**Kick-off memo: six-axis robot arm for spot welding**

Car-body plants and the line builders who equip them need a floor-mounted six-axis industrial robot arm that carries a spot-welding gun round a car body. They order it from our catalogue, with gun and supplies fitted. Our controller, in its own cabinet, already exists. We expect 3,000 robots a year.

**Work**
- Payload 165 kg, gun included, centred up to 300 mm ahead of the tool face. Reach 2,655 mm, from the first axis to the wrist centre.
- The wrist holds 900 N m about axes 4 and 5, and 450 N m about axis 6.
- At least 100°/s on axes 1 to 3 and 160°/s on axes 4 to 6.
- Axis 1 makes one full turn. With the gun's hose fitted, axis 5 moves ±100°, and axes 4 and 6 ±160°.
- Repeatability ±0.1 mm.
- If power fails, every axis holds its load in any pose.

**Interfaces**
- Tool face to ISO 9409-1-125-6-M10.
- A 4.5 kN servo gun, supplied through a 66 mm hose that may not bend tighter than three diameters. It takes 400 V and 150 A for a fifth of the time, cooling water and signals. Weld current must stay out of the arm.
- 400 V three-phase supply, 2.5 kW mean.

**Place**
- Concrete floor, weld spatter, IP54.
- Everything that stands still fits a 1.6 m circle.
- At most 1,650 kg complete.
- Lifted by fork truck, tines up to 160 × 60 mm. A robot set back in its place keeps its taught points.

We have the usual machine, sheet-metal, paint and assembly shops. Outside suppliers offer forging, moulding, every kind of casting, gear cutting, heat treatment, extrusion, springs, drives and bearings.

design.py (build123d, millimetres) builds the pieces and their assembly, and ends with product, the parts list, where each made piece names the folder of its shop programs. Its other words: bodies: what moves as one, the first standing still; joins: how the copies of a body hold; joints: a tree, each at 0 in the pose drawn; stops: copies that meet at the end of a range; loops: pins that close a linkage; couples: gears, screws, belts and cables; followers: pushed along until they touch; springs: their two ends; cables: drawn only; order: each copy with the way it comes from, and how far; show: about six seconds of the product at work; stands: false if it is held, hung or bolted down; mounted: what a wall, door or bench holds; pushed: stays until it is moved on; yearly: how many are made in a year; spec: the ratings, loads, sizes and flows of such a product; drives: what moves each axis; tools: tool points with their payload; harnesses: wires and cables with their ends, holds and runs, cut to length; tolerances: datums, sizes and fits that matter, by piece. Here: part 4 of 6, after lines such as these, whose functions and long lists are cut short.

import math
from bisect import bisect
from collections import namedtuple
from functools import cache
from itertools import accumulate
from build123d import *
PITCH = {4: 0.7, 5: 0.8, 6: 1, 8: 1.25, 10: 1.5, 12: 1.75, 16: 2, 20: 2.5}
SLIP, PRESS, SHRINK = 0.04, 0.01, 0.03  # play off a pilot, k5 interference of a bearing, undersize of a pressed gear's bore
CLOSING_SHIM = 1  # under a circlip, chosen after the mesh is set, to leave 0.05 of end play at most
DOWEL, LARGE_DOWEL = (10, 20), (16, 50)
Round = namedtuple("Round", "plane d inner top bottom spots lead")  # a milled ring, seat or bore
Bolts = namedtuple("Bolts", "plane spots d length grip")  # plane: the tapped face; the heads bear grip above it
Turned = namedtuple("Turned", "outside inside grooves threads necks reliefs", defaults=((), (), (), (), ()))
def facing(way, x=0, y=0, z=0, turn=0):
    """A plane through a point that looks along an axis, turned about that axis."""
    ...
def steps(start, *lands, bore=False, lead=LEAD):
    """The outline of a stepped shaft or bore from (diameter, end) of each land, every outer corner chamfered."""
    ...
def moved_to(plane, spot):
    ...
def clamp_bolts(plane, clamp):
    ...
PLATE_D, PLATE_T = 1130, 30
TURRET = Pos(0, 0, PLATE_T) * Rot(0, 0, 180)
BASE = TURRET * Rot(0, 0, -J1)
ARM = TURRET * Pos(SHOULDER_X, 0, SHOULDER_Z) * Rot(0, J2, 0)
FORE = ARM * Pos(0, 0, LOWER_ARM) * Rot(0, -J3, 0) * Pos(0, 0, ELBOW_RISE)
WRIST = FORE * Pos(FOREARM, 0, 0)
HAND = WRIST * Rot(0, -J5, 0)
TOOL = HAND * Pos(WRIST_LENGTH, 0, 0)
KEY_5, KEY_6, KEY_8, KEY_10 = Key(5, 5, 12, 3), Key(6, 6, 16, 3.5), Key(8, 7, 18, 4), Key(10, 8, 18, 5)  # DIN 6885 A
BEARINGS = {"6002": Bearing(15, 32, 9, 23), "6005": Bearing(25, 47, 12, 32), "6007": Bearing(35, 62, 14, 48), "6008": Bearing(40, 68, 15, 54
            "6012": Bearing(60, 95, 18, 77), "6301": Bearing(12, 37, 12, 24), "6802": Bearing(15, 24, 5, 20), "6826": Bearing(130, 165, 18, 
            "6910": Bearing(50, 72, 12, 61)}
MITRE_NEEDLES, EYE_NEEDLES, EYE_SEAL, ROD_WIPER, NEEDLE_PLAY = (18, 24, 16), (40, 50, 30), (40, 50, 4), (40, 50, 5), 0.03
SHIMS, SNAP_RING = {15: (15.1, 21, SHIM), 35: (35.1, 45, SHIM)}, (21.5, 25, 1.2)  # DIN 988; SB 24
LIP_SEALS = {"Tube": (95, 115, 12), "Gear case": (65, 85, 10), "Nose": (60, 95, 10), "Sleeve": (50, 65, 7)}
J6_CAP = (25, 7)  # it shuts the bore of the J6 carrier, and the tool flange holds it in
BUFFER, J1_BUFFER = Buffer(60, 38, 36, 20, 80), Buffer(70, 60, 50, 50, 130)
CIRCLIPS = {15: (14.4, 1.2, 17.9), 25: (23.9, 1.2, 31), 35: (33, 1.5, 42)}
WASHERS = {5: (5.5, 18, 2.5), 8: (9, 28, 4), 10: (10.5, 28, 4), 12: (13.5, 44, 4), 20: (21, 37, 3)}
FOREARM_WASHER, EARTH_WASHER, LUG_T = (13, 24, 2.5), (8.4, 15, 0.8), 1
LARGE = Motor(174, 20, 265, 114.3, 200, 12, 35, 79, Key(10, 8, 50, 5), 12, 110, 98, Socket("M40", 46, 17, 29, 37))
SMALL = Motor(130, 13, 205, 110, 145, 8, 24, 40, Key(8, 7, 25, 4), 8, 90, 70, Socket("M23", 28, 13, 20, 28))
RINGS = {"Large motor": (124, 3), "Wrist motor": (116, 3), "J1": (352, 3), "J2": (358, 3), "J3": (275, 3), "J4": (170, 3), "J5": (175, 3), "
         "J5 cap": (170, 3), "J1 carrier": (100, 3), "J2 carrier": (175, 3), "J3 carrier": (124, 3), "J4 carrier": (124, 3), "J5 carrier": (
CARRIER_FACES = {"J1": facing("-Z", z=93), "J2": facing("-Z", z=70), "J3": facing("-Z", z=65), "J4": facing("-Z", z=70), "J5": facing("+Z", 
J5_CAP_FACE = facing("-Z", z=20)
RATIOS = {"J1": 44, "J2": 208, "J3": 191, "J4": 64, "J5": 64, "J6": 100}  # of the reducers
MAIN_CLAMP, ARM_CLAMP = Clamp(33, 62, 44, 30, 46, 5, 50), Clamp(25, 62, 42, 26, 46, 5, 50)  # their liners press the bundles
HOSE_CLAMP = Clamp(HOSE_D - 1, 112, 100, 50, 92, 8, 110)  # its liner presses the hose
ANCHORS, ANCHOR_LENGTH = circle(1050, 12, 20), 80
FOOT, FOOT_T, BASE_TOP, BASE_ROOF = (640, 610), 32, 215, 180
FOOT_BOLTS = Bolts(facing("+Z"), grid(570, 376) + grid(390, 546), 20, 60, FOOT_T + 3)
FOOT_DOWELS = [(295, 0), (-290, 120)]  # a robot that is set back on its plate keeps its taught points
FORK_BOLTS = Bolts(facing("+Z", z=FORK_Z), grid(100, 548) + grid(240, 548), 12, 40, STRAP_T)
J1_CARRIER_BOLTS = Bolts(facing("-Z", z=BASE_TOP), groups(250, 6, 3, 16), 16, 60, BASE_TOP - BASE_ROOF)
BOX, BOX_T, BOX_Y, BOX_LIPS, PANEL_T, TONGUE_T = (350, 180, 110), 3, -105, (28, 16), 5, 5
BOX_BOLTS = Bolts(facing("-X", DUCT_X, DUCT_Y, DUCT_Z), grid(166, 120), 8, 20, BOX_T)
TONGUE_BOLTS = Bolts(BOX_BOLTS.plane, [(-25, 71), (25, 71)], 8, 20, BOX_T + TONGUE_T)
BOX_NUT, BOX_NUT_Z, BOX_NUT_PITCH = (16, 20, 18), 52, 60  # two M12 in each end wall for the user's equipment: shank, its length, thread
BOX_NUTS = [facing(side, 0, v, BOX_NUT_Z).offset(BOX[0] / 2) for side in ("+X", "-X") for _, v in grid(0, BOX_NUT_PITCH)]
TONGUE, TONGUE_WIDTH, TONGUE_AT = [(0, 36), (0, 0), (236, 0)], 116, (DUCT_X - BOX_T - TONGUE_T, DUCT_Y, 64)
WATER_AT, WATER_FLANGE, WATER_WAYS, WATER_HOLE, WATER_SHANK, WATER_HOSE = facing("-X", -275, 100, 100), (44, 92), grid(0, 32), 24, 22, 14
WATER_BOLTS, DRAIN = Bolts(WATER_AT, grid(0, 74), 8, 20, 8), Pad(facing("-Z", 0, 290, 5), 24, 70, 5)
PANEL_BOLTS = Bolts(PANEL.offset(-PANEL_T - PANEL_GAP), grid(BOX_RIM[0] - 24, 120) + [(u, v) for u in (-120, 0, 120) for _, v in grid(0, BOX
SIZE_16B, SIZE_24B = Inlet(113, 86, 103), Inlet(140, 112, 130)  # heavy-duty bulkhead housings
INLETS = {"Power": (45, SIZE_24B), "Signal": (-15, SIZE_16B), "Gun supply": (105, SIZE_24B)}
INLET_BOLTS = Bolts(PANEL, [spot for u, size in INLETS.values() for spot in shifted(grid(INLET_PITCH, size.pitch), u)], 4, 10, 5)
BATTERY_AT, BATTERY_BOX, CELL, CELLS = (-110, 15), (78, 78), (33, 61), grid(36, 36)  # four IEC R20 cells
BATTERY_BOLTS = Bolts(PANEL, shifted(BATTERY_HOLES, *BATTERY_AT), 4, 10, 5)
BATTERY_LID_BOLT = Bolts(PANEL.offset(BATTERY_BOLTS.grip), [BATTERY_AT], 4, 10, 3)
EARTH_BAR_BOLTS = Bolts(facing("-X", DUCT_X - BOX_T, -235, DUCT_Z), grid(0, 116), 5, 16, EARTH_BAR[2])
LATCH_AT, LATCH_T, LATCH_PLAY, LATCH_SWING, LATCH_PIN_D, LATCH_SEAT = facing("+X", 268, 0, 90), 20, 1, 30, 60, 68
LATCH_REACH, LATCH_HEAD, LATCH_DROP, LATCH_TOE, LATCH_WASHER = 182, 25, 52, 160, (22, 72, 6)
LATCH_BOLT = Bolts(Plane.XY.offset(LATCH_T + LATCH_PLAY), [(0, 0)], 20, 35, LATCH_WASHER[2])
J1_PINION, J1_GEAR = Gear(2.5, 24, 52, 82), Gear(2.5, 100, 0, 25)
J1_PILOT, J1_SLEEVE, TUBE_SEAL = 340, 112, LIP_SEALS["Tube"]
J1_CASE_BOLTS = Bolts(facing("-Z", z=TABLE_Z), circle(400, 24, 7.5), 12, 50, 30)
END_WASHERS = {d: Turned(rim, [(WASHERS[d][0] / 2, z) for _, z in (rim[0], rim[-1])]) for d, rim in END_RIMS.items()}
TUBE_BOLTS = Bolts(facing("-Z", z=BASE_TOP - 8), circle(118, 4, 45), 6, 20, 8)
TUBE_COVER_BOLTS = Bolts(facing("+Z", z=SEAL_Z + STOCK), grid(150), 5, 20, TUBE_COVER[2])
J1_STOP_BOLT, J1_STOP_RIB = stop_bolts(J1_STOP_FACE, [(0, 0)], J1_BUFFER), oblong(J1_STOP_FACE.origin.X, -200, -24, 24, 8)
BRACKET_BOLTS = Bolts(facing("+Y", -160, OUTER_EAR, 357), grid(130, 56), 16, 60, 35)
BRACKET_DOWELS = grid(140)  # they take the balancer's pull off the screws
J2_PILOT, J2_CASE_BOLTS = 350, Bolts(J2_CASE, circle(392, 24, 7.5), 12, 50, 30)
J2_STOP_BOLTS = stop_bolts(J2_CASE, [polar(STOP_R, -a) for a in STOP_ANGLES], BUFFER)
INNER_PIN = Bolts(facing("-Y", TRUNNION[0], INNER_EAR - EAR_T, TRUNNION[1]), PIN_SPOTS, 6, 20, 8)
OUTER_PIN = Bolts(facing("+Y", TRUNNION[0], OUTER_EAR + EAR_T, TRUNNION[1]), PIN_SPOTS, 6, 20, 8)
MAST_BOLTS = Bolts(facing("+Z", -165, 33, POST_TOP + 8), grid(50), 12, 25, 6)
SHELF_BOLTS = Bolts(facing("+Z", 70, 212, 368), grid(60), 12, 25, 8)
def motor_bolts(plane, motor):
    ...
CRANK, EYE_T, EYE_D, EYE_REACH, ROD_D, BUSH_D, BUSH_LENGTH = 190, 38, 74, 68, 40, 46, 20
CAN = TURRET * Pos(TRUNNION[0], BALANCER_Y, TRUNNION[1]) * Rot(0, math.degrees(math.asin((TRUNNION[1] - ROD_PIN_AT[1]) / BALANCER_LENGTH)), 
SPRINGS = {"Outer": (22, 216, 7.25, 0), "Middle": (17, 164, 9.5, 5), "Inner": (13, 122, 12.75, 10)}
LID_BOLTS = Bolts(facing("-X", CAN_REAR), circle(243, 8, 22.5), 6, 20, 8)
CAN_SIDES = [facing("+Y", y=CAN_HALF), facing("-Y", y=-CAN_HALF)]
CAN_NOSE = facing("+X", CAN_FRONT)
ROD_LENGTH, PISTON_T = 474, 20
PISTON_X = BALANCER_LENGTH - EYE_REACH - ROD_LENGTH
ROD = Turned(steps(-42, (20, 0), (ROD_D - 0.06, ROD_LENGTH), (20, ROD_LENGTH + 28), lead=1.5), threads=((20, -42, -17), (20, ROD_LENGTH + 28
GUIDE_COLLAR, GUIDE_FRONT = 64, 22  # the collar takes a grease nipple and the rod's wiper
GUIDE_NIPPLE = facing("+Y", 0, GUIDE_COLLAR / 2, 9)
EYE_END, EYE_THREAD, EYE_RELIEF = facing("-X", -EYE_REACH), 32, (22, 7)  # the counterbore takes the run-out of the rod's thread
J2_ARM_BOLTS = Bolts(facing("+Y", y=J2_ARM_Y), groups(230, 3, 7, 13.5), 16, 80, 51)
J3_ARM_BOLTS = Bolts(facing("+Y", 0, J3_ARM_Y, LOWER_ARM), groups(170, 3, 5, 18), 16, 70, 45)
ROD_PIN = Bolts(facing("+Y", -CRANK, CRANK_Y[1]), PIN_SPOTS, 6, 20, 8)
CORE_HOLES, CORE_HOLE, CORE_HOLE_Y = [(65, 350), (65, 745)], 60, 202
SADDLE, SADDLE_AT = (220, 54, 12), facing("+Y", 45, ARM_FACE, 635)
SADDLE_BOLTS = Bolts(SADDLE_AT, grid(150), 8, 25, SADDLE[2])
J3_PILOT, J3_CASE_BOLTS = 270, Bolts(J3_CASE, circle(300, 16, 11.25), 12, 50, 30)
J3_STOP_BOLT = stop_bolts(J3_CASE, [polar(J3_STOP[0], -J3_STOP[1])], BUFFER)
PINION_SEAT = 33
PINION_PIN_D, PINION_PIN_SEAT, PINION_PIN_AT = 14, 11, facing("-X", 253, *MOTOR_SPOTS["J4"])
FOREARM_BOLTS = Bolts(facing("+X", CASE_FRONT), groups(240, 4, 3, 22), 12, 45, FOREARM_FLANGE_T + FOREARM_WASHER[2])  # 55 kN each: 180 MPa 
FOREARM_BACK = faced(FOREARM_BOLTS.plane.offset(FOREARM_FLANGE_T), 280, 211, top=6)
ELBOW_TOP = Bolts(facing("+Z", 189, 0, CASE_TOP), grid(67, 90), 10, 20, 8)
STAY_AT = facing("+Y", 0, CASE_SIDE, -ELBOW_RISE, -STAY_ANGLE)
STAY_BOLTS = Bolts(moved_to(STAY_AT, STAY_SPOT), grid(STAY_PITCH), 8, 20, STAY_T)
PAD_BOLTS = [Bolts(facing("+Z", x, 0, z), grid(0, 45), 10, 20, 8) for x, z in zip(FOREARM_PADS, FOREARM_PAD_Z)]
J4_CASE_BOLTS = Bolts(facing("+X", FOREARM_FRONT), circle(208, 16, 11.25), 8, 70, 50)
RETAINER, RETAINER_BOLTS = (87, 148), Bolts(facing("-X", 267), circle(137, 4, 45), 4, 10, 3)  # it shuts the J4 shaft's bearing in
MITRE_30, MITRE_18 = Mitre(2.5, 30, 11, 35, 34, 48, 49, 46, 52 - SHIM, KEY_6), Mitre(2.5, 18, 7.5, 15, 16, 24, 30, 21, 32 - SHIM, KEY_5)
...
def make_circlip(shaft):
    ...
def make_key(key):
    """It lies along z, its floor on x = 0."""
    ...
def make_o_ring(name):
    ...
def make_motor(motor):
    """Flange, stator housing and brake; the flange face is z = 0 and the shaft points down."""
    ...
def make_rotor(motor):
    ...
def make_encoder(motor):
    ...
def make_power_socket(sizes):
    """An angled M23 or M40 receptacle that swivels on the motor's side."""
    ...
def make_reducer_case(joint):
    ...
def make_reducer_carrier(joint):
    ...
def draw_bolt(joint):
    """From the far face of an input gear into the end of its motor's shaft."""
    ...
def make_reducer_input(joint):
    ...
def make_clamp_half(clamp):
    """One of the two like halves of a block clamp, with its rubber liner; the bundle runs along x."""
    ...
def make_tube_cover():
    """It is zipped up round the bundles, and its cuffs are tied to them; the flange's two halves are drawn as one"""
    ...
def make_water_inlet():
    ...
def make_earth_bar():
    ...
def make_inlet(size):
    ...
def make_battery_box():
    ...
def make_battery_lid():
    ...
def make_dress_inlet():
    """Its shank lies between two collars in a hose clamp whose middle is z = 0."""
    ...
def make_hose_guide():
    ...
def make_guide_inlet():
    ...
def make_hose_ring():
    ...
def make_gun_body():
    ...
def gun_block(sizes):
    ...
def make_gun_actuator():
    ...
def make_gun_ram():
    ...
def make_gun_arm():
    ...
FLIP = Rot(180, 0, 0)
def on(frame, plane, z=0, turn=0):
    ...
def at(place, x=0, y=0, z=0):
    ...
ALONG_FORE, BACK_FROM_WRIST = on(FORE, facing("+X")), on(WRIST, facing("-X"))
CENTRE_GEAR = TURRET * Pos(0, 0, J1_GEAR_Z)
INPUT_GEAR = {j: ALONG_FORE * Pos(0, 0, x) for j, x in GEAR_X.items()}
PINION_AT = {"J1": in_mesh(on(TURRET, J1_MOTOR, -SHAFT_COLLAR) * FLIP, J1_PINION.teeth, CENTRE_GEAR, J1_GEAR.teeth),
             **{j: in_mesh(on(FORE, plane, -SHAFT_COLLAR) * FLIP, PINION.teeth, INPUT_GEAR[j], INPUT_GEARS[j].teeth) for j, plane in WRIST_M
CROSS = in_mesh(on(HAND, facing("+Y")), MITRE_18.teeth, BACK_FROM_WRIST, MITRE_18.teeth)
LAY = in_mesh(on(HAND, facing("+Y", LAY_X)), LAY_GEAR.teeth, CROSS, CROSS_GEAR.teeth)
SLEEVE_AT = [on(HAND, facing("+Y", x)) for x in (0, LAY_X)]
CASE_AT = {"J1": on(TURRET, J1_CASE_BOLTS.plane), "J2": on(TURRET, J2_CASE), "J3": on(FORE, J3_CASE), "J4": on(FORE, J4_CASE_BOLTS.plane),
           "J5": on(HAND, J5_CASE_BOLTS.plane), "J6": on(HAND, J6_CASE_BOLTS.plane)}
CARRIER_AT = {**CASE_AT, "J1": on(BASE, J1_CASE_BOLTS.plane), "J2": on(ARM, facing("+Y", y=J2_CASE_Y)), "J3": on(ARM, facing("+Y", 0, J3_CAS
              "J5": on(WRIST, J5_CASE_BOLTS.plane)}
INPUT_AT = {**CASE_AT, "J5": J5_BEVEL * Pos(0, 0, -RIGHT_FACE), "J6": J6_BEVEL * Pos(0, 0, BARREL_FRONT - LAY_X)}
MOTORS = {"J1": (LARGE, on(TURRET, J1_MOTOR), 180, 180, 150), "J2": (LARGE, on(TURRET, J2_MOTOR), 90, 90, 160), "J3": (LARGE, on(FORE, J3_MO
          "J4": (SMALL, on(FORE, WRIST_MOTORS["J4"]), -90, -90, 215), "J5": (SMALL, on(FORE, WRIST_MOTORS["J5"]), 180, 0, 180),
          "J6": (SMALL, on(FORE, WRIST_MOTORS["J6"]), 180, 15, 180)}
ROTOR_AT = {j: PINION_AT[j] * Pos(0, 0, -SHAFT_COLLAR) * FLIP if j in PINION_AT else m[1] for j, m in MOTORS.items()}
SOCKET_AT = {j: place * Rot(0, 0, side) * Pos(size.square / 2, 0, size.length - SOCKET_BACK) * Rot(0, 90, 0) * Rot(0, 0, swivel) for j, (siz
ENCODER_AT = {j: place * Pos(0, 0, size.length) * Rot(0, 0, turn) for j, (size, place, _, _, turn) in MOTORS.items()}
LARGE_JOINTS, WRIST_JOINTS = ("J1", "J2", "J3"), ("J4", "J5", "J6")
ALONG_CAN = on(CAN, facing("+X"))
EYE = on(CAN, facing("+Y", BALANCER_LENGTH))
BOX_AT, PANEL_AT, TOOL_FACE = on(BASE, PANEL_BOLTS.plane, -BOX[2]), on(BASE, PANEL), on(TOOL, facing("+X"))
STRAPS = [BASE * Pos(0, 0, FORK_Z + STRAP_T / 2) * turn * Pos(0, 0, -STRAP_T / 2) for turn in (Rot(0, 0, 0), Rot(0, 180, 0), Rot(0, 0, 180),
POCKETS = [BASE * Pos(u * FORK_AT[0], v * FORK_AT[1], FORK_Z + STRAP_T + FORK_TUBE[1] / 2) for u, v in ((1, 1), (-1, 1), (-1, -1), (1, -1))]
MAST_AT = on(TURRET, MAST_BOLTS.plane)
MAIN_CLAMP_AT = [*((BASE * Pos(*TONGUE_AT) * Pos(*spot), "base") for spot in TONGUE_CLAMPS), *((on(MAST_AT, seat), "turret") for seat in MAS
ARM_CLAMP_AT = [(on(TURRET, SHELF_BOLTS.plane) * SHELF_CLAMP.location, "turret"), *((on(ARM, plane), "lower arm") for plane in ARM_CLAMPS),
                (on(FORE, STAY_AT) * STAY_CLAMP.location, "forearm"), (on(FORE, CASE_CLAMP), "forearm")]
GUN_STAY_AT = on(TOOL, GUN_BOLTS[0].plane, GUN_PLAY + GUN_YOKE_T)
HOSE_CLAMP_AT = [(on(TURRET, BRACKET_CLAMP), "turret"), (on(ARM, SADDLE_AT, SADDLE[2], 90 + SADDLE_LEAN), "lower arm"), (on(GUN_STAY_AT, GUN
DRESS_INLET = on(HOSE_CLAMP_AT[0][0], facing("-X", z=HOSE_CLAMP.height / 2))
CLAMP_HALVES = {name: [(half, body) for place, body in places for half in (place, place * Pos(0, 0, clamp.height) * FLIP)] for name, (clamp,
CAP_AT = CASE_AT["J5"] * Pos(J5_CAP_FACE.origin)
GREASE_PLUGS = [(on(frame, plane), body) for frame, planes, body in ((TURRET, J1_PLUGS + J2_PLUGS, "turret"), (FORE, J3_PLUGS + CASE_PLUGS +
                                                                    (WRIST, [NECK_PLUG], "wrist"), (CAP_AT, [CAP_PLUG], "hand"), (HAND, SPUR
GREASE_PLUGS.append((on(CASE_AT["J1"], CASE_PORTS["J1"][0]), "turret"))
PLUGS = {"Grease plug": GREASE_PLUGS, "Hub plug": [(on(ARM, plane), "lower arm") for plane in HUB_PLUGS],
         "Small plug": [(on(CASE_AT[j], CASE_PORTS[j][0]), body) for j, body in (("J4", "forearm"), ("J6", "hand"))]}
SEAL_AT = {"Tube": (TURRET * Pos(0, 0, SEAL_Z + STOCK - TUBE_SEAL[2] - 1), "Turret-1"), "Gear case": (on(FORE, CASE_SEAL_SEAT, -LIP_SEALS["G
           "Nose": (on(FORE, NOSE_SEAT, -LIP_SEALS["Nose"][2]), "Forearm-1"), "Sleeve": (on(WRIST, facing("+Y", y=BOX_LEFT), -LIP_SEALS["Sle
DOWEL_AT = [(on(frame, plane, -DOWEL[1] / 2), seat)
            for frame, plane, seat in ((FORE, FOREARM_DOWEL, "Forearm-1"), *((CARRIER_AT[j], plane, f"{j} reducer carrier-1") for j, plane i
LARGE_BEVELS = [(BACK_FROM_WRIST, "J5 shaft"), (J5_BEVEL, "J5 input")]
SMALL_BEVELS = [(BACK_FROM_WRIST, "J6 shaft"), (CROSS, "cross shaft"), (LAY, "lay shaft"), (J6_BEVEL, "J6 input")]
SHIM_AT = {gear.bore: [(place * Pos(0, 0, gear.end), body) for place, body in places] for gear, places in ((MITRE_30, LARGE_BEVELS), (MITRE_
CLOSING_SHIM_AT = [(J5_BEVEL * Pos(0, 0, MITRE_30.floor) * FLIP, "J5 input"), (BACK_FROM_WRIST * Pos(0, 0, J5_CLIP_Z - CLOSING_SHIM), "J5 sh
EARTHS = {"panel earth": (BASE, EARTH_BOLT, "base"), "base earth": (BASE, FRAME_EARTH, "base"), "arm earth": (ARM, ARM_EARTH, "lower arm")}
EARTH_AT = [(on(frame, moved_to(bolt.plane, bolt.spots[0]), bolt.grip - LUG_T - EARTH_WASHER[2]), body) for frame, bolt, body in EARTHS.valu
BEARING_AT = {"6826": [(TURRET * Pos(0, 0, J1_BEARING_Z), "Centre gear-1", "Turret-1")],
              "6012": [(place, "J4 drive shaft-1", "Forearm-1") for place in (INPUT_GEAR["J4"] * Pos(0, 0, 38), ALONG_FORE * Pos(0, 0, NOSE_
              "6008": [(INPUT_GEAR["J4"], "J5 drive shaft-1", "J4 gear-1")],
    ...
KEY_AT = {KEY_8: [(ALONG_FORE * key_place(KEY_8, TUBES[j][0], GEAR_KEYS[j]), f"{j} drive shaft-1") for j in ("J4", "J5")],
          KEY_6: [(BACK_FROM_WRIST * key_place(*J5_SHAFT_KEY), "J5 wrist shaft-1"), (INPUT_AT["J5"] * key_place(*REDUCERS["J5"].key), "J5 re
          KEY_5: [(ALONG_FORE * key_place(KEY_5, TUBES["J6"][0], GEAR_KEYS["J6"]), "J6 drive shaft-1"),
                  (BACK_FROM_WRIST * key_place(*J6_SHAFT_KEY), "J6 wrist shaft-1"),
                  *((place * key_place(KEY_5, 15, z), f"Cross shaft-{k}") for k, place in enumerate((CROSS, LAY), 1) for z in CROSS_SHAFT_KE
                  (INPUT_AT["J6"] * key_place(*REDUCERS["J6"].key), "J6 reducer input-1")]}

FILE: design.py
# the faces on which a washer and a screw hold a gear on its shaft's end
SHAFT_ENDS = {12: [(PINION_AT["J1"] * Pos(0, 0, J1_PINION.end), "J1 rotor")],
              8: [(PINION_AT[j] * Pos(0, 0, PINION_SEAT), f"{j} rotor") for j in WRIST_JOINTS],
              5: [*((place * Pos(0, 0, MITRE_18.floor) * FLIP, body) for place, body in SMALL_BEVELS),
                  *((place * Pos(0, 0, SPUR_Y + CROSS_GEAR.end), body) for place, body in ((CROSS, "cross shaft"), (LAY, "lay shaft")))]}


def end_bolts(d, length):
    return [(place, Bolts(Plane.XY, [(0, 0)], d, length, WASHERS[d][2]), body) for place, body in SHAFT_ENDS[d]]


# Frame, pattern and body of each set of cap screws. All are class 12.9. But for those of the earth lugs and the battery lid they go in
# with medium thread lock, as do the nuts and the rod eye; their names leave that out
SCREWS = {
    "Foot bolt": [(BASE, FOOT_BOLTS, "base")],
    "Fork screw": [(BASE, FORK_BOLTS, "base")],
    "Box screw": [(BASE, BOX_BOLTS, "base"), (BASE, TONGUE_BOLTS, "base"), (BASE, WATER_BOLTS, "base")],
    "Swing stop screw": [(on(BASE, LATCH_AT), LATCH_BOLT, "base")],
    "Panel screw": [(BASE, PANEL_BOLTS, "base")],
    "Earth screw": list(EARTHS.values()),
    "Earth bar screw": [(BASE, EARTH_BAR_BOLTS, "base")],
    "Inlet screw": [(BASE, INLET_BOLTS, "base"), (BASE, BATTERY_BOLTS, "base"), (BASE, BATTERY_LID_BOLT, "base")],
    "J1 carrier screw": [(BASE, J1_CARRIER_BOLTS, "base")],
    "Cable tube screw": [(BASE, TUBE_BOLTS, "base")],
    "J1 case screw": [(TURRET, J1_CASE_BOLTS, "turret")],
    "J2 case screw": [(TURRET, J2_CASE_BOLTS, "turret")],
    "J3 case screw": [(FORE, J3_CASE_BOLTS, "forearm")],
    "Large motor screw": [(MOTORS[j][1], motor_bolts(Plane.XY, LARGE), body) for j, body in zip(LARGE_JOINTS, ("turret", "turret", "forearm"))],
    "Wrist motor screw": [(MOTORS[j][1], motor_bolts(Plane.XY, SMALL), "forearm") for j in WRIST_JOINTS],
    "Stop screw": [(TURRET, J2_STOP_BOLTS, "turret"), (FORE, J3_STOP_BOLT, "forearm")],
    "J1 stop screw": [(TURRET, J1_STOP_BOLT, "turret")],
    "Tube cover screw": [(TURRET, TUBE_COVER_BOLTS, "turret")],
    "Bracket screw": [(TURRET, BRACKET_BOLTS, "turret")],
    "Pin screw": [(TURRET, INNER_PIN, "turret"), (TURRET, OUTER_PIN, "turret"), (ARM, ROD_PIN, "lower arm")],
    "Lid screw": [(CAN, LID_BOLTS, "balancer can")],
    "Mast screw": [(TURRET, MAST_BOLTS, "turret"), (TURRET, SHELF_BOLTS, "turret")],
    "J2 carrier screw": [(ARM, J2_ARM_BOLTS, "lower arm")],
    "J3 carrier screw": [(ARM, J3_ARM_BOLTS, "lower arm")],
    "Saddle screw": [(ARM, SADDLE_BOLTS, "lower arm")],
    "Forearm screw": [(FORE, FOREARM_BOLTS, "forearm")],

    "Retainer screw": [(FORE, RETAINER_BOLTS, "forearm")],
    "Cradle screw": [(FORE, ELBOW_TOP, "forearm")],
    "Ring screw": [(FORE, PAD_BOLTS[2], "forearm")],
    "Guide screw": [(FORE, bolts, "forearm") for bolts in GUIDE_BOLTS],
    "Stay screw": [(FORE, STAY_BOLTS, "forearm")],
    "J4 case screw": [(FORE, J4_CASE_BOLTS, "forearm")],
    "J4 carrier screw": [(WRIST, J4_CARRIER_BOLTS, "wrist")],
    "Cartridge screw": [(WRIST, CARTRIDGE_BOLTS, "wrist")],
    "J5 carrier screw": [(WRIST, J5_CARRIER_BOLTS, "wrist")],
    "J5 case screw": [(HAND, J5_CASE_BOLTS, "hand")],
    "Sleeve screw": [(HAND, bolts, "hand") for bolts in SLEEVE_BOLTS],
    "Cover screw": [(HAND, COVER_BOLTS, "hand")],
    "J6 case screw": [(HAND, J6_CASE_BOLTS, "hand")],
    "Flange screw": [(HAND, FLANGE_BOLTS, "flange")],
    "Tool screw": [(TOOL, TOOL_BOLTS, "flange")],
    "Gun screw": [(TOOL, bolts, "flange") for bolts in GUN_BOLTS],
    "J1 pinion screw": end_bolts(12, 35),
    "Input gear screw": [(INPUT_AT[j], draw_bolt(j), f"{j} rotor") for j in DRAWN_INPUTS],
    "Pinion screw": end_bolts(8, 20),
    "Gear screw": end_bolts(5, 12),
    "Main clamp screw": [(place, clamp_bolts(Plane.XY, MAIN_CLAMP), body) for place, body in MAIN_CLAMP_AT],
    "Arm clamp screw": [(place, clamp_bolts(Plane.XY, ARM_CLAMP), body) for place, body in ARM_CLAMP_AT],
    "Hose clamp screw": [(place, clamp_bolts(Plane.XY, HOSE_CLAMP), body) for place, body in HOSE_CLAMP_AT],
}


def screws(name):
    return [on(frame, bolts.plane, bolts.grip) * Pos(*spot) * make_cap_screw(bolts.d, bolts.length) for frame, bolts, _ in SCREWS[name] for spot in bolts.spots]


def copies(piece, places):
    return [(place[0] if isinstance(place, tuple) else place) * piece for place in places]


if __name__ == "__main__":
    nut, washer = make_nut(20), ring(*WASHERS[20])
    assembly = Compound(children=[
        BASE * make_floor_plate(),  # Floor plate-1
        *copies(turned(Turned(steps(-ANCHOR_LENGTH, (20, 0), lead=0.6))), [BASE * Pos(*spot, ANCHOR_LENGTH - PLATE_T) for spot in ANCHORS]),  # Anchor stud
        *[BASE * Pos(*spot) * washer for spot in ANCHORS],  # Anchor washer
        *[BASE * Pos(*spot, WASHERS[20][2]) * nut for spot in ANCHORS],  # Anchor nut
        BASE * make_base(),  # Base-1
        *[BASE * Pos(*spot, FOOT_T) * washer for spot in FOOT_BOLTS.spots],  # Foot washer
        *copies(dowel(*LARGE_DOWEL), [BASE * Pos(*spot, -LARGE_DOWEL[1] / 2) for spot in FOOT_DOWELS]),  # Foot dowel
        *copies(make_fork_strap(), STRAPS),  # Fork strap
        *copies(make_fork_pocket(), POCKETS),  # Fork pocket
        on(BASE, LATCH_AT, LATCH_PLAY / 2, LATCH_SWING) * make_swing_stop(),  # Swing stop-1
        on(BASE, LATCH_AT, LATCH_T + LATCH_PLAY) * ring(*LATCH_WASHER),  # Swing stop washer-1
        on(BASE, LATCH_AT) * make_swing_stop_pin(),  # Swing stop pin-1
        BOX_AT * make_connector_box(),  # Connector box-1
        *copies(make_box_nut(), [on(BOX_AT, seat) for seat in BOX_NUTS]),  # Box nut
        on(BASE, PANEL_BOLTS.plane) * make_panel_gasket(),  # Panel gasket-1
        PANEL_AT * Pos(0, 0, -PANEL_T) * make_connector_panel(),  # Connector panel-1
        BASE * Pos(*TONGUE_AT) * FLIP * make_harness_tongue(),  # Harness tongue-1
        PANEL_AT * Pos(INLETS["Power"][0], 0) * make_inlet(SIZE_24B),  # Power inlet-1
        PANEL_AT * Pos(INLETS["Signal"][0], 0) * make_inlet(SIZE_16B),  # Signal inlet-1
        PANEL_AT * Pos(INLETS["Gun supply"][0], 0) * make_inlet(SIZE_24B),  # Gun supply inlet-1
        on(BASE, WATER_AT) * make_water_inlet(),  # Water inlet-1
        on(BASE, EARTH_BAR_BOLTS.plane) * make_earth_bar(),  # Earth bar-1
        *copies(ring(*EARTH_WASHER), EARTH_AT),  # Earth washer
        PANEL_AT * Pos(*BATTERY_AT) * make_battery_box(),  # Battery box-1
        PANEL_AT * Pos(*BATTERY_AT, BATTERY_BOLTS.grip) * make_battery_lid(),  # Battery lid-1
        *copies(rod(CELL[0], Plane.XY, -CELL[1], 0), [PANEL_AT * Pos(*BATTERY_AT) * Pos(*spot, BATTERY_BOLTS.grip) for spot in CELLS]),  # Backup cell
        BASE * Pos(0, 0, TUBE_BOLTS.plane.origin.Z - TUBE_BOLTS.grip) * make_cable_tube(),  # Cable tube-1
        SEAL_AT["Tube"][0] * ring(*TUBE_SEAL),  # Tube seal-1
        TURRET * make_turret(),  # Turret-1
        on(TURRET, TUBE_COVER_BOLTS.plane) * make_tube_cover(),  # Tube cover-1
        CENTRE_GEAR * make_centre_gear(),  # Centre gear-1
        PINION_AT["J1"] * make_j1_pinion(),  # J1 pinion-1
        MAST_AT * make_harness_mast(),  # Harness mast-1
        on(TURRET, SHELF_BOLTS.plane) * make_harness_shelf(),  # Harness shelf-1
        *copies(make_stop_buffer(BUFFER), [on(frame, b.plane) * Pos(*spot) for frame, b, _ in SCREWS["Stop screw"] for spot in b.spots]),  # Stop buffer
        on(TURRET, J1_STOP_BOLT.plane) * make_stop_buffer(J1_BUFFER),  # J1 buffer-1
        *copies(dowel(*LARGE_DOWEL), [on(TURRET, BRACKET_BOLTS.plane, -LARGE_DOWEL[1] / 2) * Pos(*spot) for spot in BRACKET_DOWELS]),  # Bracket dowel
        TURRET * make_balancer_bracket(),  # Balancer bracket-1
        CAN * make_balancer_can(),  # Balancer can-1
        on(CAN, LID_BOLTS.plane) * make_balancer_lid(),  # Balancer lid-1
        on(CAN, CAN_NOSE) * make_guide_bush(),  # Guide bush-1
        on(CAN, CAN_NOSE, GUIDE_FRONT - ROD_WIPER[2]) * ring(*ROD_WIPER),  # Rod wiper-1
        ALONG_CAN * Pos(0, 0, PISTON_X) * make_balancer_rod(),  # Balancer rod-1
        ALONG_CAN * Pos(0, 0, PISTON_X) * make_balancer_piston(),  # Balancer piston-1
        ALONG_CAN * Pos(0, 0, PISTON_X - PISTON_T) * FLIP * nut,  # Piston nut-1
        ALONG_CAN * Pos(0, 0, PISTON_X) * make_outer_spring(),  # Outer spring-1
        ALONG_CAN * Pos(0, 0, PISTON_X + SPRINGS["Middle"][3]) * make_middle_spring(),  # Middle spring-1
        ALONG_CAN * Pos(0, 0, PISTON_X + SPRINGS["Inner"][3]) * make_inner_spring(),  # Inner spring-1
        EYE * make_rod_eye(),  # Rod eye-1
        EYE * Pos(0, 0, -EYE_NEEDLES[2] / 2) * make_needle_bearing(*EYE_NEEDLES),  # Eye bearing-1
        *copies(ring(*EYE_SEAL), [side * Pos(0, 0, EYE_NEEDLES[2] / 2) for side in (EYE, EYE * FLIP)]),  # Eye seal
        *copies(make_pivot_bush(), [on(CAN, side) for side in CAN_SIDES]),  # Pivot bush
        *copies(make_balancer_pin(), [on(TURRET, bolts.plane) for bolts in (INNER_PIN, OUTER_PIN)]),  # Balancer pin
        on(ARM, ROD_PIN.plane) * make_crank_pin(),  # Crank pin-1
        *copies(make_grease_nipple(), [*(on(frame, bolts.plane, bolts.grip) for frame, bolts, _ in SCREWS["Pin screw"]), on(on(CAN, CAN_NOSE), GUIDE_NIPPLE)]),  # Grease nipple
        ARM * make_lower_arm(),  # Lower arm-1
        *copies(make_core_plug(), [on(ARM, facing("-Y", x, CORE_HOLE_Y, z)) for x, z in CORE_HOLES]),  # Core plug
        on(ARM, SADDLE_AT) * make_hose_saddle(),  # Hose saddle-1
        FORE * make_elbow_housing(),  # Elbow housing-1
        FORE * make_forearm(),  # Forearm-1
        *copies(dowel(*DOWEL), DOWEL_AT),  # Dowel
        *copies(ring(*FOREARM_WASHER), [on(FORE, moved_to(FOREARM_BACK.plane, spot)) for spot in FOREARM_BOLTS.spots]),  # Forearm washer
        on(FORE, PINION_PIN_AT) * make_pinion_pin(),  # Pinion pin-1
        SEAL_AT["Gear case"][0] * ring(*LIP_SEALS["Gear case"]),  # Gear case seal-1
        SEAL_AT["Nose"][0] * ring(*LIP_SEALS["Nose"]),  # Nose seal-1
        on(FORE, FOREARM_BOLTS.plane) * FLIP * make_o_ring("Forearm"),  # Forearm seal-1
        on(FORE, RETAINER_BOLTS.plane) * make_bearing_retainer(),  # Bearing retainer-1
        on(FORE, STAY_AT) * make_harness_stay(),  # Harness stay-1
        on(FORE, ELBOW_TOP.plane) * make_guide_cradle(),  # Guide cradle-1
        FORE * make_hose_guide(),  # Hose guide-1
        FORE * make_guide_inlet(),  # Guide inlet-1
        FORE * make_hose_ring(),  # Hose ring-1
        PINION_AT["J4"] * make_j4_pinion(),  # J4 pinion-1
        PINION_AT["J5"] * make_j5_pinion(),  # J5 pinion-1
        PINION_AT["J6"] * make_j6_pinion(),  # J6 pinion-1
        INPUT_GEAR["J4"] * make_j4_gear(),  # J4 gear-1
        INPUT_GEAR["J5"] * make_j5_gear(),  # J5 gear-1
        INPUT_GEAR["J6"] * make_j6_gear(),  # J6 gear-1
        ALONG_FORE * make_j4_drive_shaft(),  # J4 drive shaft-1
        ALONG_FORE * make_j5_drive_shaft(),  # J5 drive shaft-1
        ALONG_FORE * make_j6_drive_shaft(),  # J6 drive shaft-1
        WRIST * make_wrist_body(),  # Wrist body-1
        SEAL_AT["Sleeve"][0] * ring(*LIP_SEALS["Sleeve"]),  # Sleeve seal-1
        BACK_FROM_WRIST * make_bearing_cartridge(),  # Bearing cartridge-1
        BACK_FROM_WRIST * make_j5_wrist_shaft(),  # J5 wrist shaft-1
        BACK_FROM_WRIST * make_j6_wrist_shaft(),  # J6 wrist shaft-1
        BACK_FROM_WRIST * Pos(0, 0, NEEDLES_Z) * make_needle_bearing(*MITRE_NEEDLES),  # Mitre bearing-1
        *copies(make_large_bevel_gear(), LARGE_BEVELS),  # Large bevel gear
        *copies(make_small_bevel_gear(), SMALL_BEVELS),  # Small bevel gear
        *copies(ring(*SHIMS[35]), SHIM_AT[35]),  # Shim 35
        *copies(ring(*SHIMS[15]), SHIM_AT[15]),  # Shim 15
        *copies(ring(*SHIMS[35][:2], CLOSING_SHIM), CLOSING_SHIM_AT),  # Closing shim
        HAND * make_bend_housing(),  # Bend housing-1
        CAP_AT * make_j5_cap(),  # J5 cap-1
        on(CASE_AT["J5"], J5_CAP_FACE) * make_o_ring("J5 cap"),  # J5 cap seal-1
        on(HAND, COVER_BOLTS.plane) * make_cover_gasket(),  # Cover gasket-1
        on(HAND, COVER_BOLTS.plane, GASKET_SQUEEZED) * make_wrist_cover(),  # Wrist cover-1
        *copies(make_bearing_sleeve(), SLEEVE_AT),  # Bearing sleeve
        *copies(make_cross_shaft(), [CROSS, LAY]),  # Cross shaft
        CROSS * Pos(0, 0, SPUR_Y) * make_cross_gear(),  # Cross gear-1
        LAY * Pos(0, 0, SPUR_Y) * make_lay_gear(),  # Lay gear-1
        TOOL_FACE * make_tool_flange(),  # Tool flange-1
        TOOL_FACE * Pos(*TOOL_PIN[0], -10) * dowel(10 - SLIP, 30),  # Tool dowel-1
        TOOL_FACE * make_insulating_adapter(),  # Insulating adapter-1
        TOOL_FACE * Pos(0, 0, ADAPTER_T) * make_gun_bracket(),  # Gun bracket-1
        *copies(make_insulating_bush(), [TOOL_FACE * Pos(*spot, ADAPTER_T + GUN_YOKE_T) for spot in TOOL_BOLTS.spots]),  # Insulating bush
        *copies(ring(*WASHERS[10]), [TOOL_FACE * Pos(*spot, TOOL_BOLTS.grip) * FLIP for spot in TOOL_BOLTS.spots]),  # Tool washer
        GUN_STAY_AT * make_gun_stay(),  # Gun stay-1
        TOOL * make_gun_body(),  # Gun body-1
        TOOL * gun_block(GUN_TRANSFORMER),  # Gun transformer-1
        TOOL * gun_block(GUN_BOX),  # Gun terminal box-1
        TOOL * make_gun_actuator(),  # Gun actuator-1
        TOOL * make_gun_ram(),  # Gun ram-1
        TOOL * make_gun_arm(),  # Gun arm-1
        *copies(make_clamp_half(MAIN_CLAMP), CLAMP_HALVES["Main clamp"]),  # Main clamp
        *copies(make_clamp_half(ARM_CLAMP), CLAMP_HALVES["Arm clamp"]),  # Arm clamp
        *copies(make_clamp_half(HOSE_CLAMP), CLAMP_HALVES["Hose clamp"]),  # Hose clamp
        DRESS_INLET * make_dress_inlet(),  # Dress inlet-1
        *copies(make_grease_plug(12), GREASE_PLUGS),  # Grease plug
        *copies(make_grease_plug(12, 3), PLUGS["Hub plug"]),  # Hub plug
        *copies(make_grease_plug(8, 3), PLUGS["Small plug"]),  # Small plug
        *[MOTORS[j][1] * make_motor(LARGE) for j in LARGE_JOINTS],  # Large motor
        *[ROTOR_AT[j] * make_rotor(LARGE) for j in LARGE_JOINTS],  # Large rotor
        *[ENCODER_AT[j] * make_encoder(LARGE) for j in LARGE_JOINTS],  # Large encoder
        *copies(make_power_socket(LARGE.socket), [SOCKET_AT[j] for j in LARGE_JOINTS]),  # Large socket
        *[MOTORS[j][1] * make_o_ring("Large motor") for j in LARGE_JOINTS],  # Large motor seal
        *[MOTORS[j][1] * make_motor(SMALL) for j in WRIST_JOINTS],  # Wrist motor
        *[ROTOR_AT[j] * make_rotor(SMALL) for j in WRIST_JOINTS],  # Wrist rotor
        *[ENCODER_AT[j] * make_encoder(SMALL) for j in WRIST_JOINTS],  # Wrist encoder
        *copies(make_power_socket(SMALL.socket), [SOCKET_AT[j] for j in WRIST_JOINTS]),  # Wrist socket
        *[MOTORS[j][1] * make_o_ring("Wrist motor") for j in WRIST_JOINTS],  # Wrist motor seal
        CASE_AT["J1"] * make_reducer_case("J1"),  # J1 reducer case-1
        CARRIER_AT["J1"] * make_reducer_carrier("J1"),  # J1 reducer carrier-1
        INPUT_AT["J1"] * make_reducer_input("J1"),  # J1 reducer input-1
        CASE_AT["J1"] * make_o_ring("J1"),  # J1 seal-1
        on(CARRIER_AT["J1"], CARRIER_FACES["J1"]) * make_o_ring("J1 carrier"),  # J1 carrier seal-1
        CASE_AT["J2"] * make_reducer_case("J2"),  # J2 reducer case-1
        CARRIER_AT["J2"] * make_reducer_carrier("J2"),  # J2 reducer carrier-1
        INPUT_AT["J2"] * make_reducer_input("J2"),  # J2 reducer input-1
        CASE_AT["J2"] * make_o_ring("J2"),  # J2 seal-1
        on(CARRIER_AT["J2"], CARRIER_FACES["J2"]) * make_o_ring("J2 carrier"),  # J2 carrier seal-1
        CASE_AT["J3"] * make_reducer_case("J3"),  # J3 reducer case-1
        CARRIER_AT["J3"] * make_reducer_carrier("J3"),  # J3 reducer carrier-1
        INPUT_AT["J3"] * make_reducer_input("J3"),  # J3 reducer input-1
        CASE_AT["J3"] * make_o_ring("J3"),  # J3 seal-1
        on(CARRIER_AT["J3"], CARRIER_FACES["J3"]) * make_o_ring("J3 carrier"),  # J3 carrier seal-1
        CASE_AT["J4"] * make_reducer_case("J4"),  # J4 reducer case-1
        CARRIER_AT["J4"] * make_reducer_carrier("J4"),  # J4 reducer carrier-1
        INPUT_AT["J4"] * make_reducer_input("J4"),  # J4 reducer input-1
        CASE_AT["J4"] * make_o_ring("J4"),  # J4 seal-1
        on(CARRIER_AT["J4"], CARRIER_FACES["J4"]) * make_o_ring("J4 carrier"),  # J4 carrier seal-1
        CASE_AT["J5"] * make_reducer_case("J5"),  # J5 reducer case-1
        CARRIER_AT["J5"] * make_reducer_carrier("J5"),  # J5 reducer carrier-1
        INPUT_AT["J5"] * make_reducer_input("J5"),  # J5 reducer input-1
        CASE_AT["J5"] * make_o_ring("J5"),  # J5 seal-1
        on(CARRIER_AT["J5"], CARRIER_FACES["J5"]) * make_o_ring("J5 carrier"),  # J5 carrier seal-1
        CASE_AT["J6"] * make_reducer_case("J6"),  # J6 reducer case-1
        CARRIER_AT["J6"] * make_reducer_carrier("J6"),  # J6 reducer carrier-1
        INPUT_AT["J6"] * make_reducer_input("J6"),  # J6 reducer input-1
        CASE_AT["J6"] * make_o_ring("J6"),  # J6 seal-1
        CARRIER_AT["J6"] * Pos(0, 0, REDUCERS["J6"].carrier.inside[-1][1]) * make_sealing_cap(),  # J6 sealing cap-1
        *copies(make_inner_ring("6826"), BEARING_AT["6826"]),  # Bearing 6826 inner ring
        *copies(make_outer_ring("6826"), BEARING_AT["6826"]),  # Bearing 6826 outer ring
        *copies(make_inner_ring("6012"), BEARING_AT["6012"]),  # Bearing 6012 inner ring
        *copies(make_outer_ring("6012"), BEARING_AT["6012"]),  # Bearing 6012 outer ring
        *copies(make_inner_ring("6008"), BEARING_AT["6008"]),  # Bearing 6008 inner ring
        *copies(make_outer_ring("6008"), BEARING_AT["6008"]),  # Bearing 6008 outer ring
        *copies(make_inner_ring("6005"), BEARING_AT["6005"]),  # Bearing 6005 inner ring
        *copies(make_outer_ring("6005"), BEARING_AT["6005"]),  # Bearing 6005 outer ring
        *copies(make_inner_ring("6007"), BEARING_AT["6007"]),  # Bearing 6007 inner ring
        *copies(make_outer_ring("6007"), BEARING_AT["6007"]),  # Bearing 6007 outer ring
        *copies(make_inner_ring("6301"), BEARING_AT["6301"]),  # Bearing 6301 inner ring
        *copies(make_outer_ring("6301"), BEARING_AT["6301"]),  # Bearing 6301 outer ring
        *copies(make_inner_ring("6802"), BEARING_AT["6802"]),  # Bearing 6802 inner ring
        *copies(make_outer_ring("6802"), BEARING_AT["6802"]),  # Bearing 6802 outer ring
        *copies(make_inner_ring("6910"), BEARING_AT["6910"]),  # Bearing 6910 inner ring
        *copies(make_outer_ring("6910"), BEARING_AT["6910"]),  # Bearing 6910 outer ring
        *copies(make_inner_ring("6002"), BEARING_AT["6002"]),  # Bearing 6002 inner ring
        *copies(make_outer_ring("6002"), BEARING_AT["6002"]),  # Bearing 6002 outer ring
        *copies(make_key(KEY_8), KEY_AT[KEY_8]),  # Key 8
        *copies(make_key(KEY_6), KEY_AT[KEY_6]),  # Key 6
        *copies(make_key(KEY_5), KEY_AT[KEY_5]),  # Key 5
        BACK_FROM_WRIST * Pos(0, 0, J6_CLIP_Z) * make_circlip(15),  # Circlip 15-1
        BACK_FROM_WRIST * Pos(0, 0, J6_CLIP_Z) * make_snap_ring(),  # Snap ring-1
        INPUT_GEAR["J6"] * FLIP * make_circlip(25),  # Circlip 25-1
        *copies(make_circlip(35), [place * Pos(0, 0, CLOSING_SHIM) for place, _ in CLOSING_SHIM_AT]),  # Circlip 35
        *copies(make_end_washer(12), SHAFT_ENDS[12]),  # End washer 12
        *copies(make_end_washer(8), SHAFT_ENDS[8]),  # End washer 8
        *copies(make_end_washer(5), SHAFT_ENDS[5]),  # End washer 5
        *screws("Foot bolt"),  # Foot bolt
        *screws("Fork screw"),  # Fork screw
        *screws("Box screw"),  # Box screw
        *screws("Panel screw"),  # Panel screw
        *screws("Earth screw"),  # Earth screw

        *screws("Earth bar screw"),  # Earth bar screw
        *screws("Inlet screw"),  # Inlet screw
        *screws("J1 carrier screw"),  # J1 carrier screw
        *screws("Cable tube screw"),  # Cable tube screw
        *screws("J1 case screw"),  # J1 case screw
        *screws("J2 case screw"),  # J2 case screw
        *screws("J3 case screw"),  # J3 case screw
        *screws("Large motor screw"),  # Large motor screw
        *screws("Wrist motor screw"),  # Wrist motor screw
        *screws("Stop screw"),  # Stop screw
        *screws("J1 stop screw"),  # J1 stop screw
        *screws("Swing stop screw"),  # Swing stop screw
        *screws("Tube cover screw"),  # Tube cover screw
        *screws("Bracket screw"),  # Bracket screw
        *screws("Pin screw"),  # Pin screw
        *screws("Lid screw"),  # Lid screw
        *screws("Mast screw"),  # Mast screw
        *screws("J2 carrier screw"),  # J2 carrier screw
        *screws("J3 carrier screw"),  # J3 carrier screw
        *screws("Saddle screw"),  # Saddle screw
        *screws("Forearm screw"),  # Forearm screw
        *screws("Retainer screw"),  # Retainer screw
        *screws("Cradle screw"),  # Cradle screw
        *screws("Ring screw"),  # Ring screw
        *screws("Guide screw"),  # Guide screw
        *screws("Stay screw"),  # Stay screw
        *screws("J4 case screw"),  # J4 case screw
        *screws("J4 carrier screw"),  # J4 carrier screw
        *screws("Cartridge screw"),  # Cartridge screw
        *screws("J5 carrier screw"),  # J5 carrier screw
        *screws("J5 case screw"),  # J5 case screw
        *screws("Sleeve screw"),  # Sleeve screw
        *screws("Cover screw"),  # Cover screw
        *screws("J6 case screw"),  # J6 case screw
        *screws("Flange screw"),  # Flange screw
        *screws("Tool screw"),  # Tool screw
        *screws("Gun screw"),  # Gun screw
        *screws("J1 pinion screw"),  # J1 pinion screw
        *screws("Input gear screw"),  # Input gear screw
        *screws("Pinion screw"),  # Pinion screw
        *screws("Gear screw"),  # Gear screw
        *screws("Main clamp screw"),  # Main clamp screw
        *screws("Arm clamp screw"),  # Arm clamp screw
        *screws("Hose clamp screw"),  # Hose clamp screw
    ])

# ---------------------------------------------------------------- pieces

YELLOW, GREY, BLACK, STEEL = "#dcb414 paint", "#484a48 paint", "#1c1c1e paint", "steel"
GEAR_STEEL, SHAFT_STEEL, PLATE_STEEL, STRONG_PLATE = "case-hardening steel 16MnCr5", "alloy steel 42CrMo4", "mild steel S235", "structural steel S355"
MADE = {
    "Floor plate": (PLATE_STEEL, "#c4c1a4 paint"), "Base": ("cast iron", GREY), "Fork strap": (STRONG_PLATE, GREY), "Fork pocket": (PLATE_STEEL, GREY),
    "Swing stop": (STRONG_PLATE, GREY), "Connector box": ("steel DC01", GREY), "Connector panel": (PLATE_STEEL, GREY), "Harness tongue": (PLATE_STEEL, "zinc steel"),
    "Cable tube": ("steel C45", BLACK), "Turret": ("ductile iron", YELLOW), "Harness mast": (PLATE_STEEL, YELLOW), "Harness shelf": (PLATE_STEEL, YELLOW),
    "Balancer bracket": ("ductile iron", YELLOW), "Balancer can": ("ductile iron", YELLOW), "Balancer lid": ("aluminium A356", YELLOW), "Rod eye": ("ductile iron", YELLOW),
    "Balancer rod": (SHAFT_STEEL, "chrome"), "Balancer piston": ("steel C45", "blackened steel"), "Balancer pin": (GEAR_STEEL, "blackened steel"),
    "Crank pin": (GEAR_STEEL, "blackened steel"), "Swing stop pin": (SHAFT_STEEL, "blackened steel"), "Panel gasket": ("rubber NBR", "black rubber"),
    **{f"{name} spring": ("spring steel", "blackened steel") for name in SPRINGS}, "Guide bush": ("phosphor bronze", "bronze"), "Pivot bush": ("phosphor bronze", "bronze"),
    "Lower arm": ("ductile iron", YELLOW), "Hose saddle": (PLATE_STEEL, BLACK), "Elbow housing": ("ductile iron", YELLOW), "Forearm": ("aluminium A356", YELLOW),
    "Harness stay": (STRONG_PLATE, BLACK), "Guide cradle": (PLATE_STEEL, "#7d807c paint"),
    **{name: (GEAR_STEEL, STEEL) for name in ("Centre gear", "J1 pinion", "J4 pinion", "J5 pinion", "J6 pinion", "J4 gear", "J5 gear", "J6 gear", "Cross gear", "Lay gear")},
    **{name: (SHAFT_STEEL, STEEL) for name in ("J4 drive shaft", "J5 drive shaft", "J6 drive shaft", "J5 wrist shaft", "J6 wrist shaft", "Cross shaft", "Pinion pin")},
    "Wrist body": ("ductile iron", YELLOW), "Bend housing": ("ductile iron", YELLOW), "J5 cap": ("ductile iron", YELLOW), "Wrist cover": ("aluminium 5052-H32", YELLOW),
    "Cover gasket": ("rubber NBR", "black rubber"), "Bearing retainer": ("steel DC01", "zinc steel"), "Bearing cartridge": ("steel C45", STEEL), "Bearing sleeve": ("steel C45", STEEL), "Tool flange": (SHAFT_STEEL, "blackened steel"),
    "Insulating adapter": ("phenolic laminate", "#4a2c18 plastic"), "Gun bracket": (STRONG_PLATE, BLACK), "Gun stay": (PLATE_STEEL, BLACK),
    **{f"End washer {d}": (SHAFT_STEEL, "blackened steel") for d in END_WASHERS},
}
LARGE_MOTOR = "AC servo motor 30 N m, 5.5 kW, 4000 rpm, 400 V, with 55 N m brake and absolute encoder"
WRIST_MOTOR = "AC servo motor 12 N m, 2.5 kW, 4000 rpm, 400 V, with 12 N m brake and absolute encoder"
GUN = "servo spot welding C-gun, 4.5 kN, with transformer and ball screw actuator of 130 mm stroke with encoder and brake"
GUIDE = "spring-return hose guide for a 66 mm dress hose"
BATTERY = "IP65 panel battery holder for four D cells, with flange and lid gaskets and a 0.5 A resettable fuse"


def thread(d, start, end, male=False):
    return {"male": male, "d": d, "pitch": PITCH[d], "from": list(start), "to": list(end)}


def threads_of(sets, depth):
    return [thread(b.d, at(b.plane.location, *spot), at(b.plane.location, *spot, -depth)) for b in sets for spot in b.spots]


def unit(name, finish, grams, threads=(), **more):
    return {"bought": name, "finish": finish, "grams": grams, **({"threads": list(threads)} if threads else {}), **more}


def reducer_pieces(joint):
    sizes = REDUCERS[joint]
    name = f"{'hollow ' * (joint in ('J1', 'J4'))}cycloidal reducer with main bearings and lip seal, {sizes.torque} N m, ratio {RATIOS[joint]}"
    taps = [thread(d, (*spot, start), (*spot, end)) for d, spots, start, end in sizes.taps for spot in spots]
    port = [thread(d, at(face.location), at(face.location, z=-d - 2)) for owner, (face, d, _) in CASE_PORTS.items() if owner == joint]
    tip = sizes.input.outside[0][1]
    return {f"{joint} reducer case": unit(name, YELLOW if joint in ("J2", "J3") else BLACK, sizes.grams[0], port),
            f"{joint} reducer carrier": unit(name, "blackened steel", sizes.grams[1], taps),
            f"{joint} reducer input": unit(name, STEEL, sizes.grams[2], [thread(5, (0, 0, tip), (0, 0, tip + 13))] * (joint == "J6"))}


def motor_pieces(size, name, motor, grams):
    return {f"{size} motor": unit(name, BLACK, grams[0]), f"{size} encoder": unit(name, "#c0201c plastic", 400), f"{size} socket": unit(name, BLACK, 100),
            f"{size} rotor": unit(name, STEEL, grams[1], [thread(motor.tap, (0, 0, -motor.reach), (0, 0, 2.5 * motor.tap - motor.reach))])}


PIECES = {
    **{name: {"folder": name.lower().replace(" ", "_"), "material": material, "finish": finish} for name, (material, finish) in MADE.items()},
    **{name: {"bought": f"ISO4762 M{sets[0][1].d}x{sets[0][1].length}", "finish": YELLOW if name in ("J2 case screw", "J3 case screw", "Lid screw") else "blackened steel"}
       for name, sets in SCREWS.items()},
    **{name: piece for joint in REDUCERS for name, piece in reducer_pieces(joint).items()},
    **motor_pieces("Large", LARGE_MOTOR, LARGE, (19000, 8500)), **motor_pieces("Wrist", WRIST_MOTOR, SMALL, (8500, 3000)),
    **{f"{name} seal": {"bought": f"ORING {bore}x{cord}", "material": "rubber NBR"} for name, (bore, cord) in RINGS.items()},
    **{f"Bearing {name} {part} ring": {"bought": "BEARING 6005" if name == "6005" else f"deep-groove ball bearing {name}-2RS, {b.bore} x {b.outside} x {b.width}",
                                       "material": "bearing steel 100Cr6", "finish": STEEL} for name, b in BEARINGS.items() for part in ("inner", "outer")},
    **{f"Key {k.width}": {"bought": f"parallel key DIN 6885 A {k.width}x{k.height}x{k.length}", "material": "steel C45", "finish": STEEL} for k in KEY_AT},
    **{f"Circlip {d}": {"bought": "snap ring SW 15 for a shaft" if d == 15 else f"circlip DIN 471 {d}x{c[1]}", "material": "spring steel", "finish": "blackened steel", "flexible": True}
       for d, c in CIRCLIPS.items()},
    "Anchor stud": {"bought": f"ROD M20x{ANCHOR_LENGTH}"}, "Anchor washer": {"bought": "ISO7089 M20"}, "Foot washer": {"bought": "ISO7089 M20"},
    "Anchor nut": {"bought": "ISO4032 M20"}, "Piston nut": {"bought": "ISO4032 M20"}, "Forearm washer": {"bought": "ISO7089 M12", "finish": "blackened steel"},  # 300 HV
    **{name: {"bought": "ISO2338 {}x{}".format(*LARGE_DOWEL)} for name in ("Bracket dowel", "Foot dowel")},
    **{f"Shim {d}": {"bought": f"shim ring DIN 988 {d}x{sizes[1]}, chosen from 0.3 to 0.7 thick", "material": "spring steel", "finish": STEEL} for d, sizes in SHIMS.items()},
    "Closing shim": {"bought": "shim ring DIN 988 35x45, chosen from 0.5 to 1.5 thick in steps of 0.05", "material": "spring steel", "finish": STEEL},
    # Zerol teeth are curved, and thrust like the straight ones that are drawn
    **{f"{size} bevel gear": {"bought": f"Zerol mitre gear, module {gear.module}, {gear.teeth} teeth, bore {gear.bore} with keyway, case-hardened, teeth ground to ISO grade 6, in matched pairs",
                              "material": GEAR_STEEL, "finish": STEEL} for size, gear in (("Large", MITRE_30), ("Small", MITRE_18))},
    **{f"{name} seal": unit("radial lip seal DIN 3760 AS {}x{}x{}".format(*LIP_SEALS[name]), "black rubber", grams, material=f"rubber {rubber}")
       for name, grams, rubber in (("Tube", 60, "NBR"), ("Gear case", 35, "FKM"), ("Nose", 65, "FKM"), ("Sleeve", 16, "FKM"))},
    "J6 sealing cap": unit("rubber-coated sealing cap VK {}x{}".format(*J6_CAP), "black rubber", 5, material="rubber NBR"),
    "Dowel": {"bought": "ISO2338 {}x{}".format(*DOWEL)},
    "Snap ring": {"bought": "snap ring SB 24 for a bore", "material": "spring steel", "finish": "blackened steel", "flexible": True},
    "Mitre bearing": unit("drawn cup needle roller bearing HK 1816-2RS, 18 x 24 x 16", STEEL, 18, material="bearing steel 100Cr6"),
    "Eye bearing": unit("needle roller bearing NK 40/30, 40 x 50 x 30", STEEL, 125, material="bearing steel 100Cr6"),
    "Eye seal": unit("radial lip seal G 40x50x4", "black rubber", 5, material="rubber NBR"),
    "Rod wiper": unit("metal-cased rod wiper 40x50x5", "black rubber", 10, material="rubber NBR"),
    "Earth washer": {"bought": "serrated lock washer DIN 6798 A 8.4", "material": "spring steel", "finish": "zinc steel"},
    "Tool washer": {"bought": "hardened washer DIN 6340 for M10", "material": "steel C45", "finish": "blackened steel"},
    "Tool dowel": unit("insulating dowel 10 x 30", "#4a2c18 plastic", 3, material="phenolic laminate"),
    "Insulating bush": unit("flanged insulating bush for M10, glass-cloth laminate G-3", "#4a2c18 plastic", 5, material="phenolic laminate"),
    "Swing stop washer": {"bought": "large washer DIN 440 for M20", "material": PLATE_STEEL, "finish": "zinc steel"},
    "Tube cover": unit("zipped cable gaiter of PTFE-coated cloth, 98 x 400, with split flange and two cuffs, IP54", "black plastic", 400),
    **{name: unit(f"{kind} M{d} with bonded seal", finish, grams, [thread(d, (0, 0, 0), (0, 0, -d), True)]) for name, kind, d, finish, grams in
       (("Grease plug", "screw plug", 12, "blackened steel", 25), ("Hub plug", "low screw plug", 12, YELLOW, 20), ("Small plug", "low screw plug", 8, "blackened steel", 7))},
    "Grease nipple": unit("grease nipple DIN 71412 A M8", "zinc steel", 5, [thread(8, (0, 0, 0), (0, 0, -8), True)]),
    "Core plug": unit("push-in cap for a 60 mm hole", "#dcb414 plastic", 12, material="LDPE"),  # it holds by fins, which are drawn plain
    "Stop buffer": unit("stop buffer 60 x 38, 12 mm of urethane on a 36 x 58 core of tempered 42CrMo4", "black rubber", 430),
    "J1 buffer": unit("stop buffer 70 x 60, 8 mm of urethane between a steel sleeve and a 50 x 110 core of tempered 42CrMo4", "blackened steel", 1780),
    "Power inlet": unit("modular heavy-duty bulkhead connector 24 B with flange gasket, 500 V: three modules of 4 contacts 40 A, two of 12 contacts 10 A, leading earth on the frame", "#9a9c9c paint", 420),
    "Signal inlet": unit("heavy-duty bulkhead connector 16 B with flange gasket and screen clamp, 40 contacts, 10 A 250 V", "#9a9c9c paint", 300),
    "Gun supply inlet": unit("modular heavy-duty bulkhead connector 24 B with flange gasket: 400 V 150 A, servo and signals, leading earth on the frame", "#9a9c9c paint", 560),
    "Water inlet": unit("flanged twin bulkhead coupling DN 10, leak-free, with tails for 14 x 10 hose", "brass", 480, material="brass"),
    "Earth bar": unit("earth bar with ten screw terminals for 1.5 to 16 mm2", "brass", 160, material="brass"),
    "Box nut": unit("closed-end rivet nut M12 with seal", "zinc steel", 22, [thread(12, (0, 0, 2), (0, 0, 2 - BOX_NUT[2]))], material=PLATE_STEEL),
    "Battery box": unit(BATTERY, "black plastic", 130, [thread(4, (0, 0, 5), (0, 0, -8))]), "Battery lid": unit("lid for the " + BATTERY, "black plastic", 20),
    "Backup cell": unit("alkaline D cell LR20, 1.5 V", "#b08030 paint", 140),
    **{name: unit(f"half of a padded block clamp for a {clamp.bore} mm bundle", "black plastic", grams)
       for name, clamp, grams in (("Main clamp", MAIN_CLAMP, 65), ("Arm clamp", ARM_CLAMP, 45), ("Hose clamp", HOSE_CLAMP, 225))},
    "Hose guide": unit(GUIDE, "#7d807c paint", 9000, threads_of(GUIDE_BOLTS, 16)), "Guide inlet": unit(GUIDE, "black plastic", 700),
    "Dress inlet": unit("power inlet coupling for a 66 mm dress hose: 400 V 150 A with earth, water flow and return, servo and signals", "#9a9c9c paint", 1400),
    "Hose ring": unit("hose guide ring on a stand", "black plastic", 900),
    "Gun body": unit(GUN, BLACK, 28000, threads_of(GUN_BOLTS, 26)), "Gun transformer": unit(GUN, "#1c3c64 paint", 24000), "Gun terminal box": unit(GUN, "#b4b0a4 paint", 2000),
    "Gun actuator": unit(GUN, BLACK, 16000), "Gun ram": unit(GUN, "copper", 2500), "Gun arm": unit(GUN, "copper", 14000),
}
PIECES["Balancer rod"]["threads"] = [thread(d, (0, 0, start), (0, 0, end), True) for d, start, end in ROD.threads]
PIECES["Rod eye"]["threads"] = [thread(20, (EYE_RELIEF[1] - EYE_REACH, 0, 0), (EYE_THREAD - EYE_REACH, 0, 0))]


def register(plane, d, inward, size, ra=1.6):
    return {"at": at(plane.location, z=-inward), "d": d, "size": size, "ra": ra}


def bored_seats(cuts):
    """Pilots and pin seats are H7. A bearing's seat, which is drawn a hundredth tight, is JS7 on that size: K7. The seats of J5 have a position as well."""
    in_line = ((BODY_SEATS, 0.03), ([J5_CASE_SEAT, SLEEVE_SEATS[0]], 0.04))
    return [{**register(moved_to(cut.plane, spot), cut.d, 4, "JS7" if cut.d % 1 > 0.9 else "H7"), **{"position": zone for seats, zone in in_line if cut in seats}}
            for cut in cuts if isinstance(cut, Round) and cut.bottom and cut.d != CORE_HOLE for spot in cut.spots]
